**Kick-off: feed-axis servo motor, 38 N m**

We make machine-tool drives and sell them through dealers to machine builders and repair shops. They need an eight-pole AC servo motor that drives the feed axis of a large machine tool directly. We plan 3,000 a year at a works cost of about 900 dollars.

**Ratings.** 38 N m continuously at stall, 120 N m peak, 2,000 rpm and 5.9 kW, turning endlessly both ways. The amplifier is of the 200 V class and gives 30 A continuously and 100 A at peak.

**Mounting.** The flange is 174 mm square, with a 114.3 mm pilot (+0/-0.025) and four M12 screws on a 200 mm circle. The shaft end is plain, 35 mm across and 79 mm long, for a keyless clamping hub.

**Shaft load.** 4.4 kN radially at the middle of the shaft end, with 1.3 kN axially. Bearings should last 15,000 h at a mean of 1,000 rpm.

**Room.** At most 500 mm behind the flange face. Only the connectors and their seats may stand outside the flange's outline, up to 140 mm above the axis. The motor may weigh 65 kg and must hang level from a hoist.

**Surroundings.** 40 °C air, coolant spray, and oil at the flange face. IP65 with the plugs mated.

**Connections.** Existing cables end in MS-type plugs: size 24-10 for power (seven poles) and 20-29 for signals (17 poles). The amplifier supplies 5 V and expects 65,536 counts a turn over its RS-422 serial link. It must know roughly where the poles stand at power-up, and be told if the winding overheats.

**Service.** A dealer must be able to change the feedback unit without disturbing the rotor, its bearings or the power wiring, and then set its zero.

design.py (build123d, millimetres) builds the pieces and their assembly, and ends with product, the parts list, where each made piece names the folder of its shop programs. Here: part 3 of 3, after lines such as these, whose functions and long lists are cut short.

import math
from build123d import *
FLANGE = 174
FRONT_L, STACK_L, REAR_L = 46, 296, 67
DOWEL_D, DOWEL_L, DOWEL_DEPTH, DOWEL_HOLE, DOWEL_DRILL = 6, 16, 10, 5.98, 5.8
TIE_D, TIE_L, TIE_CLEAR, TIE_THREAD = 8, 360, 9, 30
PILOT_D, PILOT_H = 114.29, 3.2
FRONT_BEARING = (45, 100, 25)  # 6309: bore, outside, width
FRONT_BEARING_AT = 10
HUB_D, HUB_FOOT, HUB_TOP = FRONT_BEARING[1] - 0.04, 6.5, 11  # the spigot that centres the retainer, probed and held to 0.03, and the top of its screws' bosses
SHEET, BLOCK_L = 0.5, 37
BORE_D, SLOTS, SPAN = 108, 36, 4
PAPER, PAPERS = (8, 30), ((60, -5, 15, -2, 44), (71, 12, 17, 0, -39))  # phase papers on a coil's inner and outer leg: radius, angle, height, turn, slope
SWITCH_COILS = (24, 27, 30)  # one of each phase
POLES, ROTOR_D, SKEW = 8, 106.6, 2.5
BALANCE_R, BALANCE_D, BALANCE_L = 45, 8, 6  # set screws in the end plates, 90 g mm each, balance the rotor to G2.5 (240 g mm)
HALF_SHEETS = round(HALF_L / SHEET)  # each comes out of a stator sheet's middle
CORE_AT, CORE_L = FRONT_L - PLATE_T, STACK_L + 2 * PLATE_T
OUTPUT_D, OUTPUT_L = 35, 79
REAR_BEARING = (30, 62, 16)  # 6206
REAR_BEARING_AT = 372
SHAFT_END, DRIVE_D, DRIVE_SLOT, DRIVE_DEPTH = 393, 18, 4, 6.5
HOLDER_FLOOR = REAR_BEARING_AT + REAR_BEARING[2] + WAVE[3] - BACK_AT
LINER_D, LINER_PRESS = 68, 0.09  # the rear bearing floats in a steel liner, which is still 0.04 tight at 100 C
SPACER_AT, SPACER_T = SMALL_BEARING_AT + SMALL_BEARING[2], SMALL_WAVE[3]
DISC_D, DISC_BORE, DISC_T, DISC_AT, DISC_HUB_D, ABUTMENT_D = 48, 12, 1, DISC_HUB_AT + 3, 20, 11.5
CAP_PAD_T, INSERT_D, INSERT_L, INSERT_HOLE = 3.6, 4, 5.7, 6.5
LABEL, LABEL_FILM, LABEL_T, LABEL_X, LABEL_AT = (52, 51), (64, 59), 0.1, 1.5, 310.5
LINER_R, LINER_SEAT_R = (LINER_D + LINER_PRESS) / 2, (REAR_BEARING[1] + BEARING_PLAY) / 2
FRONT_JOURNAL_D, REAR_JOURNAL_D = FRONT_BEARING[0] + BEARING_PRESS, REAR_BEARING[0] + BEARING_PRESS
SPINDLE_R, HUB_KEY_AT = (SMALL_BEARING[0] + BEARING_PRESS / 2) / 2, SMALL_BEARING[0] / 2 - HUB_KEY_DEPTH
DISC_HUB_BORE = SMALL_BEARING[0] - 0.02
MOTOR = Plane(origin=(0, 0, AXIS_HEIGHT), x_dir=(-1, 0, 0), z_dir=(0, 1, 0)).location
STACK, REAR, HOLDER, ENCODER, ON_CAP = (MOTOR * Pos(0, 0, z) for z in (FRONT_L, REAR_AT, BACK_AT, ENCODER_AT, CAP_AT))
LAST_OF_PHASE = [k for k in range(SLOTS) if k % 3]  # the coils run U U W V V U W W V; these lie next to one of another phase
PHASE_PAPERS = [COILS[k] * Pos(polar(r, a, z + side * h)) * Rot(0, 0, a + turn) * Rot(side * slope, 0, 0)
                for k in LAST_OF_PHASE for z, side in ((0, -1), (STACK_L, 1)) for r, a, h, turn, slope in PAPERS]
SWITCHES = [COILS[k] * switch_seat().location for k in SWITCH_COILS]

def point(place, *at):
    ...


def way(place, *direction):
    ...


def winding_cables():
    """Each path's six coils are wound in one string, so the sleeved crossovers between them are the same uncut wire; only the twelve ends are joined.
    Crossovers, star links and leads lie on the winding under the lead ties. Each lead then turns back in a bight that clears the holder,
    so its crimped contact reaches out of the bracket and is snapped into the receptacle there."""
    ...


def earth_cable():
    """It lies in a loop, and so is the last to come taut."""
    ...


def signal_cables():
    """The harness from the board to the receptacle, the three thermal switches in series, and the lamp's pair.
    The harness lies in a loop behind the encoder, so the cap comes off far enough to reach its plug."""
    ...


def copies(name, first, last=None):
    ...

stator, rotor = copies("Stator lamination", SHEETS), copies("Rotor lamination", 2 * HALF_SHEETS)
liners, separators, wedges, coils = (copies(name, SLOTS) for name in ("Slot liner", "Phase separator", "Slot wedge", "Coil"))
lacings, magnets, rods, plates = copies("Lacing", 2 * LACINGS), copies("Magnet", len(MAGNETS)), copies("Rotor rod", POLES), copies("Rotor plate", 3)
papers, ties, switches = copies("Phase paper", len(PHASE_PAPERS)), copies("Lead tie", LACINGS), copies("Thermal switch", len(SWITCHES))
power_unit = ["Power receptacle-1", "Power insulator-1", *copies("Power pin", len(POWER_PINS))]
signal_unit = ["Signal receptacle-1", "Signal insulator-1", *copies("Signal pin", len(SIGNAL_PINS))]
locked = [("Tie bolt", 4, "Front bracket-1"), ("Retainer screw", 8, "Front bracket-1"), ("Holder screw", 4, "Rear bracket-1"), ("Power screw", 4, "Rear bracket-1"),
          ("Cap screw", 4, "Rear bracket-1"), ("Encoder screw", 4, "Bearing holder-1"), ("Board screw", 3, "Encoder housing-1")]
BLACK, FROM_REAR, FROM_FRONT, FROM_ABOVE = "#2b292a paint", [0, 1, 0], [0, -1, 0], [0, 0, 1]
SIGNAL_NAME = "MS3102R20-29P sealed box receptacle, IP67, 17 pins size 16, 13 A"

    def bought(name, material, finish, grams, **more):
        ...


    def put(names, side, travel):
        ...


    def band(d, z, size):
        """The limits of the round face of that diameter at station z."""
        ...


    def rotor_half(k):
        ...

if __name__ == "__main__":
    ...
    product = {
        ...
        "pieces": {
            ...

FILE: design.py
            "Signal insulator": bought(SIGNAL_NAME, "rubber CR", "black rubber", 7),
            "Signal pin": bought(SIGNAL_NAME, "brass, silver plated", "silver", 0.6),
            "Dowel": {"bought": f"ISO2338 {DOWEL_D}x{DOWEL_L}"},
            "Retainer screw": {"bought": "ISO10642 M4x10"},
            "Balance screw": {"bought": f"ISO4026 M{BALANCE_D}x{BALANCE_L}", "finish": "stainless steel"},  # as many, and where, the balancing machine asks; one in each plate is drawn
            "Holder screw": {"bought": "ISO4762 M5x16"},
            "Encoder screw": {"bought": "ISO4762 M4x12"},
            "Board screw": {"bought": "ISO7045 M3x10"},
            "Earth screw": {"bought": "ISO7045 M5x12"},
            "Power screw": {"bought": "ISO7045 M3x20", "finish": "blackened steel"},
            "Signal screw": {"bought": "ISO7045 M3x8", "finish": "blackened steel"},
            "Cap screw": {"bought": "ISO7045 M4x16", "finish": "blackened steel"},
            "Cap insert": {"bought": f"INSERT M3x{INSERT_L}"},
        },
        "bodies": {
            "frame": ["Front bracket-1"],
            "rotor": ["Shaft-1", "Key-1", "Circlip-1", "Front bearing inner-1", "Rear bearing inner-1", *plates, *rotor, *magnets, *rods, *copies("Balance screw", 2), "Coupling-1"],
            "code disc": ["Encoder shaft-1", "Bearing spacer-1", "Hub key-1", "Disc hub-1", "Code disc-1", *copies("Encoder bearing inner", 2)],
        },
        "joins": [
            *[[a, b, "glue"] for sheets in (stator, rotor[:HALF_SHEETS], rotor[HALF_SHEETS:]) for a, b in zip(sheets, sheets[1:])],  # bonding varnish
            *[[a, b, "weld"] for a, b in zip(stator, stator[1:])],  # one laser seam along the underside earths every sheet
            *[[sheet, plates[(k + 1) // 2], "glue"] for k, sheet in enumerate((rotor[0], rotor[HALF_SHEETS - 1], rotor[HALF_SHEETS], rotor[-1]))],  # so the poles can't shift on their rods
            # Varnish and lacing bind each piece of the winding to all that it touches; one neighbour is named for each
            *[[film, stator[0], "glue"] for film in liners],
            *[[strip, film, "glue"] for strips in (separators, wedges) for strip, film in zip(strips, liners)],
            *[[wound, liners[(k + 8) % SLOTS], "glue"] for k, wound in enumerate(coils)],
            *[[cord, coils[(3 * k - 6) % SLOTS], "tie"] for k, cord in enumerate(lacings)],
            *[[strip, coils[LAST_OF_PHASE[k // 4]], "glue"] for k, strip in enumerate(papers)],
            *[[cord, coils[(3 * k - 4) % SLOTS], "tie"] for k, cord in enumerate(ties)],
            *[[sensor, coils[k], "glue"] for sensor, k in zip(switches, SWITCH_COILS)],
            *[[pin, "Front bracket-1" if k < 2 else "Rear bracket-1", "press"] for k, pin in enumerate(copies("Dowel", 4))],
            ["Oil seal-1", "Front bracket-1", "press"],
            ["Front bearing inner-1", "Shaft-1", "press"],
            ["Rear bearing inner-1", "Shaft-1", "press"],
            ["Key-1", "Shaft-1", "press"],  # size on size in its keyway, and shut in by the front plate
            [plates[0], "Shaft-1", "press"],  # shrunk on warm
            *[[disc, "Shaft-1", "glue"] for disc in (*plates[1:], rotor[1], rotor[HALF_SHEETS])],  # retaining compound along the whole seat; one sheet of each half is named
            *[[screw, disc, "glue"] for screw, disc in zip(copies("Balance screw", 2), plates[::2])],
            ["Bearing liner-1", "Bearing holder-1", "press"],
            *[[bar, disc, "stake"] for bar in rods for disc in plates[::2]],
            *[[block, rotor[k // POLES * HALF_SHEETS // 2 + 1], "glue"] for k, block in enumerate(magnets)],
            *[[outer, "Encoder housing-1", "glue"] for outer in copies("Encoder bearing outer", 2)],
            *[[inner, "Encoder shaft-1", "press"] for inner in copies("Encoder bearing inner", 2)],
            ["Hub key-1", "Encoder shaft-1", "press"],
            ["Disc hub-1", "Encoder shaft-1", "press"],
            ["Code disc-1", "Disc hub-1", "glue"],
            ["Encoder mask-1", "Encoder housing-1", "glue"],
            ["Encoder lens-1", "Encoder housing-1", "glue"],
            ["Encoder lamp-1", "Encoder housing-1", "glue"],
            *[[f"{name} socket-1", "Encoder board-1", "solder"] for name in ("Harness", "Thermal")],
            *[[f"{name} plug-1", f"{name} socket-1", "press"] for name in ("Harness", "Thermal")],  # held by the plug's own friction lock
            ["Cap gasket-1", "Cap-1", "glue"],
            *[[nut, "Cap-1", "press"] for nut in copies("Cap insert", 4)],  # melted in
            *[[screw, host, "glue"] for name, count, host in locked for screw in copies(name, count)],  # thread locker of medium strength
            *[[screw, nut, "glue"] for screw, nut in zip(copies("Signal screw", 4), copies("Cap insert", 4))],
            ["Label film-1", stator[round((LABEL_AT - FRONT_L) / SHEET)], "glue"],
            ["Rating label-1", "Label film-1", "glue"],
        ],
        "joints": [{"name": "shaft", "type": "hinge", "on": "frame", "moves": "rotor", "at": point(MOTOR, 0, 0, FRONT_BEARING_AT + FRONT_BEARING[2] / 2), "axis": [0, 1, 0]},
                   {"name": "encoder", "type": "hinge", "on": "frame", "moves": "code disc", "at": point(ENCODER, 0, 0, SPACER_AT), "axis": [0, 1, 0]}],
        "couples": [{"follows": "encoder", "drive": "shaft", "ratio": 1, "between": ["Encoder shaft-1", "Coupling-1"]}],
        "drives": [{"joint": "shaft", "by": ["Coil-1", "Magnet-1"], "rated": 38, "peak": 120, "speed": 12000, "brake": False}],
        "tools": [{"on": "Shaft-1", "at": point(MOTOR, 0, 0, -OUTPUT_L / 2), "payload_kg": 450}],  # 4.4 kN across the shaft end
        # Supply and stop circuit are in the machine's amplifier; the cables end at the two receptacles.
        # Power: 200 V three-phase PWM, 27 A at stall, 85 A peak, on pins A+B (U), C+D (V), E+F (W); each pin feeds one path by 2.5 mm2.
        # Earth: pin G, by 6 mm2, to a screw of its own in the rear bracket; the rims and the tie bolts carry it on to the stack and the front bracket.
        # The bonded stack's end faces are ground bare for this; its end sheets are made like all the others
        # Signal: 5 V, 0.1 A from the amplifier, through the harness to J1 of the encoder board, with the request and data pairs (RS-422).
        # 3.3 V from the board's regulator feeds controller, their amplifiers and the transceiver; the lamp hangs on the board by its own pair.
        # The three thermal switches, in series, go to J2 and are reported over the serial link; their reinforced insulation parts them from the winding.
        # There is no brake and no fan.
        "cables": [
            *winding_cables(),
            earth_cable(),
            *signal_cables(),
        ],

        "order": [
            {"group": "stator", "steps": [
                {"put": stator[:1]}, *[put(sheet, FROM_REAR, 2) for sheet in stator[1:]],
                put(liners, FROM_REAR, STACK_L + 10),
                put(separators, FROM_REAR, STACK_L + 10),  # each goes in between its slot's two coil sides
                *[{"put": [wound], "in_place": "wound"} for wound in coils],  # wound on formers, six in a string, and fed in through the slots' mouths turn by turn
                put(wedges, FROM_REAR, STACK_L + 10),
                *[put(strip, way(place, 0, slope, 0), PAPER[1] + 10) for strip, place, slope in zip(papers, PHASE_PAPERS, (1, -1) * len(papers))],
                *[put(sensor, way(place, 0, 0, 1), 20) for sensor, place in zip(switches, SWITCHES)],
                *[{"put": [cord], "in_place": "tied"} for cord in lacings + ties]]},
            {"group": "rear end", "steps": [
                {"put": ["Rear bracket-1"]}, put(copies("Dowel", 3, 4), FROM_FRONT, 20), put("Plug grommet-1", FROM_REAR, 15),
                put("Earth terminal-1", FROM_FRONT, 60), put("Earth washer-1", FROM_FRONT, 60), put("Earth screw-1", FROM_FRONT, 70)]},
            # The core is stacked on the upright shaft, which centres every sheet. The rotor is then magnetised and balanced on its journals, and takes both bearings on the bench.
            {"group": "rotor", "steps": [
                {"put": ["Shaft-1"]}, put("Key-1", [-1, 0, 0], 15), put(plates[0], FROM_REAR, SHAFT_END), *rotor_half(0), *rotor_half(1), put(rods, FROM_REAR, CORE_L + 50),
                put("Balance screw-1", FROM_FRONT, 130), put("Balance screw-2", FROM_REAR, 55),
                put("Bearing retainer-1", FROM_FRONT, 125), put(["Front bearing inner-1", "Front bearing outer-1"], FROM_FRONT, 125), put("Circlip-1", FROM_FRONT, 100),
                put(["Rear bearing inner-1", "Rear bearing outer-1"], FROM_REAR, 30)]},
            {"group": "holder", "steps": [{"put": ["Bearing holder-1"]}, put("Bearing liner-1", FROM_FRONT, 25)]},
            {"group": "spindle", "steps": [
                {"put": ["Encoder shaft-1"]}, put(["Encoder bearing inner-1", "Encoder bearing outer-1"], FROM_REAR, 30), put(["Bearing spacer-1", "Encoder spring-1"], FROM_REAR, 20),
                put(["Encoder bearing inner-2", "Encoder bearing outer-2"], FROM_REAR, 20), put("Hub key-1", [-1, 0, 0], 15), put("Disc hub-1", FROM_REAR, 12)]},
            {"group": "board", "steps": [{"put": ["Encoder board-1"]}, put(["Harness socket-1", "Thermal socket-1"], FROM_REAR, 10)]},
            {"group": "encoder", "steps": [
                {"put": ["Encoder housing-1"]}, put("Grommet-1", FROM_REAR, 20), put("@spindle", FROM_REAR, 35),
                put("Encoder lamp-1", FROM_FRONT, 25), put("Encoder lens-1", FROM_REAR, 10), put("Encoder mask-1", FROM_REAR, 10),
                put("Code disc-1", FROM_REAR, 10), put("@board", FROM_REAR, 10),
                put("Encoder cover-1", FROM_REAR, 35), put(copies("Board screw", 3), FROM_REAR, 20)]},
            {"group": "cap", "steps": [
                {"put": ["Cap-1"]}, put(copies("Cap insert", 4), FROM_ABOVE, 10), put("Signal O-ring-1", FROM_ABOVE, 10),
                put(signal_unit, FROM_ABOVE, 25), put(copies("Signal screw", 4), FROM_ABOVE, 35), put("Cap gasket-1", FROM_FRONT, 10)]},
            {"put": ["Front bracket-1"]},
            put(copies("Dowel", 2), FROM_REAR, 20),
            put("@rotor", FROM_REAR, OUTPUT_L + FRONT_L + 10),
            put(copies("Retainer screw", 8), FROM_REAR, SHAFT_END),  # tightened crosswise to 1.2 N m
            # Four guide rods in the tie bolts' threads and a shim sleeve in the air gap centre the stack on its way down over the rotor; the sleeve is drawn out through the rear opening.
            put("@stator", FROM_REAR, SHAFT_END),  # both brackets' rims take liquid sealant, which is no piece here
            put("@rear end", FROM_REAR, 60),  # the thermal plug is passed through its grommet, and the leads through the pad
            put(copies("Tie bolt", 4), FROM_REAR, TIE_L + 30),  # tightened crosswise to 16 N m, which the cast brackets bear
            put("Wave spring-1", FROM_REAR, 30),
            put("@holder", FROM_REAR, 45),
            put(copies("Holder screw", 4), FROM_REAR, 25),
            put("Oil seal-1", FROM_FRONT, 95),  # the pilot then takes its last cut, with the retainer tight and the rear openings covered
            put("Power O-ring-1", FROM_ABOVE, 10),
            put("Connector base-1", FROM_ABOVE, 15),
            put("Power O-ring-2", FROM_ABOVE, 10),
            put(power_unit, FROM_ABOVE, 25),
            put(copies("Power screw", 4), FROM_ABOVE, 45),
            put("Coupling-1", FROM_REAR, 30),
            put("@encoder", FROM_REAR, 30),
            put(copies("Encoder screw", 4), FROM_REAR, 50),  # key, slots and flat bring the tracks within a degree of the poles; the flange's slots trim the rest against the back EMF
            put(["Harness plug-1", "Thermal plug-1"], FROM_REAR, 15),
            put("@cap", FROM_REAR, 45),
            put(copies("Cap screw", 4), FROM_REAR, 55),
            put("Label film-1", FROM_ABOVE, 5),
            put("Rating label-1", FROM_ABOVE, 5),
        ],
        "tolerances": {
            "Shaft": {"features": [band(OUTPUT_D, -OUTPUT_L / 2, [0, 0.01]),
                                   band(FRONT_JOURNAL_D, FRONT_BEARING_AT + FRONT_BEARING[2] / 2, [-0.008, 0.003]),  # 45 k5
                                   band(REAR_JOURNAL_D, REAR_BEARING_AT + REAR_BEARING[2] / 2, [-0.008, 0.001])]},  # 30 k5
            "Front bracket": {"features": [band(PILOT_D, -PILOT_H / 2, [-0.015, 0.01]), band(HUB_D, (HUB_FOOT + FRONT_BEARING_AT) / 2, [-0.03, 0])]},
            "Bearing holder": {"features": [band(LINER_D, HOLDER_FLOOR - REAR_BEARING[2] / 2, [0, 0.02])]},
            "Bearing liner": {"features": [band(2 * r, HOLDER_FLOOR - REAR_BEARING[2] / 2, [0, 0.02]) for r in (LINER_R, LINER_SEAT_R)]},
            "Encoder shaft": {"features": [band(2 * SPINDLE_R, SPACER_AT, [-0.004, 0.002])]},  # 8 k5
            "Disc hub": {"features": [band(DISC_HUB_BORE, DISC_AT, "H6")]},
        },
        "show": [{"move": {"shaft": 90}, "seconds": 0.8}, {"move": {"shaft": 180}, "seconds": 0.8}, {"move": {"shaft": 1080}, "seconds": 2.4, "steady": True},
                 {"move": {"shaft": 0}, "seconds": 2}],
        "carries": [{"on": ["Shaft-1"], "newtons": 4400}],
        "stands": False,
        "mounted": ["Front bracket-1"],
        "part_of": "machine tool feed axis",
        "spec": {"grams": 55000, "size": [FLANGE, 529, 212], "volts": 200, "watts": 5900, "ip": 65, "mates": [["Front bracket-1", "PCD 200"]],
                 "loads": [{"joint": "shaft", "newton_metres": 120}, {"on": "Shaft-1", "newtons": 1300, "way": [0, 1, 0], "at": point(MOTOR, 0, 0, -OUTPUT_L)}]},
    }
